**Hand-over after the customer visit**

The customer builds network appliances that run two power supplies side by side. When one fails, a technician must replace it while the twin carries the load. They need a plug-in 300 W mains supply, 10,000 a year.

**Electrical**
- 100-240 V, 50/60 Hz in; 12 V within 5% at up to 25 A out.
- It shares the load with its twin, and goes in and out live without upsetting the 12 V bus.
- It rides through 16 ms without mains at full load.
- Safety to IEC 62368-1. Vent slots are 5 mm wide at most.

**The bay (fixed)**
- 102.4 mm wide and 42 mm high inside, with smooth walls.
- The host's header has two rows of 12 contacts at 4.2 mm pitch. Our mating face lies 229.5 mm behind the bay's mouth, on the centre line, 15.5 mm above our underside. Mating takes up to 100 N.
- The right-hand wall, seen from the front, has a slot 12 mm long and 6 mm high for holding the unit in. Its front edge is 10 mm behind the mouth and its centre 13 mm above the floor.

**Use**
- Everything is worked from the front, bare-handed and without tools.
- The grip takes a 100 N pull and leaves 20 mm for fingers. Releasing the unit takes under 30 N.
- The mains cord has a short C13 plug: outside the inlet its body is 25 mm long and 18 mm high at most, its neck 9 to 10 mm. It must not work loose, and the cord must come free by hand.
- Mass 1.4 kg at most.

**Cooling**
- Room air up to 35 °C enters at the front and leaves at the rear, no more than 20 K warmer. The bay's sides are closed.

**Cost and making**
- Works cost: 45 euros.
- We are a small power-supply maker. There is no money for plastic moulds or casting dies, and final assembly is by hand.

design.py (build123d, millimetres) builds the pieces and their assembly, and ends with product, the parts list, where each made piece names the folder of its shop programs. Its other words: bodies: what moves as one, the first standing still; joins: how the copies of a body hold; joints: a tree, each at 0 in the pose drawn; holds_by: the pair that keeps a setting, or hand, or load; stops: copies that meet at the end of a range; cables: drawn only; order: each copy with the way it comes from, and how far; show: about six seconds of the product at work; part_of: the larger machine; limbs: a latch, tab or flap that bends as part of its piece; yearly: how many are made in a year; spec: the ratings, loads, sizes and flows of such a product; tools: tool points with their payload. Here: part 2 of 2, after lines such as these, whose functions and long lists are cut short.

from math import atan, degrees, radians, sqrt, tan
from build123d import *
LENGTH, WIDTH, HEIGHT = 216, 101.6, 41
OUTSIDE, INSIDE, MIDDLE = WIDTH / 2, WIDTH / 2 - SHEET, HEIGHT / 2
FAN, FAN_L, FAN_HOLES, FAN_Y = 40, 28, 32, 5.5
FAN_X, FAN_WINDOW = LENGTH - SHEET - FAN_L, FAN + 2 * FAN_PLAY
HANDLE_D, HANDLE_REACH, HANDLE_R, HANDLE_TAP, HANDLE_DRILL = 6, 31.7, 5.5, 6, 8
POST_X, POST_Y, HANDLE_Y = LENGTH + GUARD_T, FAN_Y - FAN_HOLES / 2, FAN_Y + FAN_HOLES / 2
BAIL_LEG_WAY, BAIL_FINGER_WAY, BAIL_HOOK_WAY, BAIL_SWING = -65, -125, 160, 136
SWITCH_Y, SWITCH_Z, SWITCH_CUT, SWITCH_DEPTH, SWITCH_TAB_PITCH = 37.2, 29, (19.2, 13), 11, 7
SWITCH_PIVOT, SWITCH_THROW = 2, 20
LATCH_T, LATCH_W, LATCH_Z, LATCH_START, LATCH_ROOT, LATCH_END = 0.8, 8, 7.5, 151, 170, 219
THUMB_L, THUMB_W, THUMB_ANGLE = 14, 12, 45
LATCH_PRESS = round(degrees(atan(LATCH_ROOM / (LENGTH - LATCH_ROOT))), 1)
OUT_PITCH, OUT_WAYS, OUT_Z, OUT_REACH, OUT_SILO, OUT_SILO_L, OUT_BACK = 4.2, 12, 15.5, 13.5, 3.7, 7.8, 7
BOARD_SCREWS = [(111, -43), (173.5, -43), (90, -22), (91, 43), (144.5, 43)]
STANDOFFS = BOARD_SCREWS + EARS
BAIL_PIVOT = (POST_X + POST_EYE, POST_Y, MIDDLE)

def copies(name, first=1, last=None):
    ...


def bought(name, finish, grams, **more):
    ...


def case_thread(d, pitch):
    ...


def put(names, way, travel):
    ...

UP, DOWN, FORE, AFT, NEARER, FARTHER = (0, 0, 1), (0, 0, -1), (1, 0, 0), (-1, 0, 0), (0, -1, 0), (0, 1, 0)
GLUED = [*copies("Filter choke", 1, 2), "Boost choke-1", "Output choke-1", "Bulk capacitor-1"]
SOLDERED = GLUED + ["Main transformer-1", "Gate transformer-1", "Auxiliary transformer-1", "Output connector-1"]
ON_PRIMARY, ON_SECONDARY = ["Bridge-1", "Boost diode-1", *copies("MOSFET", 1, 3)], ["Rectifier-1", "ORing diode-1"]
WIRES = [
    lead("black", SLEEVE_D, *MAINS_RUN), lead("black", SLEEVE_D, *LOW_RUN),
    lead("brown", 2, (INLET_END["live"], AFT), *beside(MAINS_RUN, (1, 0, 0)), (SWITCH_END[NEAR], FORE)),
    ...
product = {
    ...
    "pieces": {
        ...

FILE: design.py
        "Side screw": bought("countersunk cross-head screw M2.5 x 4, 120 degree head, locking patch", "zinc steel", 0.2, material="steel", threads=case_thread(2.5, 0.45)),
    },
    "bodies": {"case": ["Tray-1"], "bail": ["Bail-1"], "rotor": ["Fan rotor-1"], "paddle": ["Switch paddle-1"]},

    "joins": [
        *[[pin, "Tray-1", "press"] for pin in copies("Standoff", 1, len(STANDOFFS)) + ["Earth stud-1"]],  # self-clinching
        *[[part, "Main board-1", "solder"] for part in SOLDERED + ON_PRIMARY + ON_SECONDARY + ["Card header-1"]],
        ["Card header-1", "Control card-1", "solder"],
        *[[name, "Latch-1", "stake"] for name in copies("Latch rivet", 1, 2)],
        *[[part, "Main board-1", "glue"] for part in GLUED],  # beads of silicone, left out
        *[[name, "Floor liner-1", "glue"] for name in copies("Cable clip", 1, 2)],
        *[[name, "Tray-1", "glue"] for name in copies("Cable clip", 3, 4)],
        ["Floor liner-1", "Tray-1", "glue"], ["Cover liner-1", "Cover-1", "glue"],
        ["Inlet-1", "Front panel-1", "snap"], ["Switch-1", "Front panel-1", "snap"],
        *[[name, "Front panel-1", "glue"] for name in copies("Lamp", 1, 2)],
    ],
    "joints": [
        {"name": "bail", "type": "hinge", "on": "case", "moves": "bail", "at": BAIL_PIVOT, "axis": UP, "range": [0, BAIL_SWING],
         "holds_by": ["Bail-1", "Post-2"]},  # its splayed legs press on both posts
        {"name": "fan", "type": "hinge", "on": "case", "moves": "rotor", "at": [FAN_X, FAN_Y, MIDDLE], "axis": FORE},
        {"name": "switch", "type": "hinge", "on": "case", "moves": "paddle", "at": [LENGTH - SWITCH_PIVOT, SWITCH_Y, SWITCH_Z], "axis": UP,
         "range": [0, SWITCH_THROW], "holds_by": ["Switch paddle-1", "Switch-1"]},
    ],
    # The leaf bends in a curve, not at its root: at the stop the catch is drawn in by 2.6, not 3.2
    "limbs": [{"name": "latch", "of": "Latch-1", "box": [[LATCH_ROOT, INSIDE - THUMB_L, 0], [LATCH_END + THUMB_L, INSIDE + 4, LATCH_Z + LATCH_W]],
               "at": [LATCH_ROOT, INSIDE - LATCH_T / 2, LATCH_Z], "axis": DOWN, "range": [0, LATCH_PRESS]}],
    "stops": [{"joint": "bail", "at": 0, "between": ["Bail-1", "Front panel-1"]},
              {"joint": "bail", "at": BAIL_SWING, "between": ["Bail-1", "Handle-1"]},
              {"joint": "latch", "at": LATCH_PRESS, "between": ["latch", "Front panel-1"]}],
    "cables": WIRES,
    "order": [
        {"put": ["Tray-1"]},
        put(copies("Standoff", 1, len(STANDOFFS)) + ["Earth stud-1"], DOWN, 10),
        put(["Floor liner-1"], UP, 45), put(copies("Cable clip", 1, 2), UP, 45),
        put(["Latch-1"], NEARER, 15), put(copies("Latch rivet", 1, 2), FARTHER, 10),
        {"group": "primary", "steps": [{"put": ["Primary heat sink-1"]}, put(copies("Thermal pad", 1, 4), NEARER, 10),
                                       put(ON_PRIMARY, NEARER, 10), put(copies("Lock washer", 5, 9), NEARER, 5),
                                       put(copies("Device screw", 1, 5), NEARER, 15)]},
        {"group": "secondary", "steps": [{"put": ["Secondary heat sink-1"]}, put(copies("Thermal pad", 5, 6), FARTHER, 10),
                                         put(ON_SECONDARY, FARTHER, 10), put(copies("Lock washer", 10, 11), FARTHER, 5),
                                         put(copies("Device screw", 6, 7), FARTHER, 15)]},
        {"group": "card", "steps": [{"put": ["Control card-1"]}, put(["Card header-1"], NEARER, 10)]},
        {"group": "board", "steps": [{"put": ["Main board-1"]}, put(["@primary"], UP, 35), put(["@secondary"], UP, 35),
                                     put(copies("Lock washer", 12, 16), DOWN, 5), put(copies("Sink screw", 1, 5), DOWN, 10),
                                     put(["@card"], UP, 35), put(SOLDERED, UP, 35)]},
        put(["@board"], UP, 45), put(copies("Lock washer", 17, 23), UP, 40),
        put(copies("Board screw", 1, len(BOARD_SCREWS)) + copies("Connector screw", 1, 2), UP, 40), put(copies("Cable clip", 3, 4), UP, 30),
        {"group": "retainer", "steps": [{"put": ["Bail-1"]}, put(["Post-1"], DOWN, 10), put(["Post-2"], UP, 10)]},
        {"group": "fan", "steps": [{"put": ["Fan-1", "Fan rotor-1"]}]},
        {"group": "front", "steps": [
            {"put": ["Front panel-1"]}, put(["Inlet-1"], FORE, 25), put(["Switch-1", "Switch paddle-1"], FORE, 20),
            put(copies("Lamp", 1, 2), AFT, 12), put(["@fan"], AFT, 12), put(["Fan guard-1"], FORE, 10), put(["Handle-1"], FORE, 15),
            put(["@retainer"], FORE, 40), put(copies("Lock washer", 1, 4), AFT, 5), put(copies("Fan screw", 1, 4), AFT, 40)]},
        put(["@front"], UP, 45), put(["Side screw-1"], NEARER, 10), put(["Side screw-2"], FARTHER, 10), put(copies("Top screw", 3, 4), DOWN, 10),
        put(["Toothed washer-1"], UP, 40), put(["Earth lug-1"], UP, 40), put(["Toothed washer-2"], UP, 40), put(["Earth nut-1"], UP, 40),
        {"group": "lid", "steps": [{"put": ["Cover-1"]}, put(["Cover liner-1"], DOWN, 25)]},
        put(["@lid"], UP, 25), put(copies("Top screw", 1, 2), UP, 10),
        put(copies("Side screw", 3, 6), NEARER, 10), put(copies("Side screw", 7, 10), FARTHER, 10),
    ],
    "show": [{"move": {"latch": LATCH_PRESS}, "seconds": 0.5}, {"move": {"latch": 0}, "seconds": 0.3},
             {"move": {"bail": BAIL_SWING}, "seconds": 1.2}, {"move": {"bail": 55}, "seconds": 0.7},
             {"move": {"switch": SWITCH_THROW}, "seconds": 0.3}, {"light": True, "seconds": 0.5},
             {"move": {"fan": 2160}, "seconds": 2.5, "steady": True}],
    # The supply is anything from 100 to 240 V, and the watts are the output
    "spec": {"size": [OUT_REACH + POST_X + HANDLE_REACH + HANDLE_D / 2, None, HEIGHT], "grams": 1200, "volts": 230, "watts": 300,
             "mates": [["Inlet-1", "C14"], ["Fan-1", "fan 40"], ["Front panel-1", "fan 40 seat"]],
             "swap": {"pull": FORE, "grip": "Handle-1", "release": "latch", "tools": False},
             "air": {"in": FORE, "watts": 65, "rise": 15},
             "loads": [{"on": "Handle-1", "newtons": 100, "way": FORE}, {"on": "Output connector-1", "newtons": 100, "way": FORE}]},
}
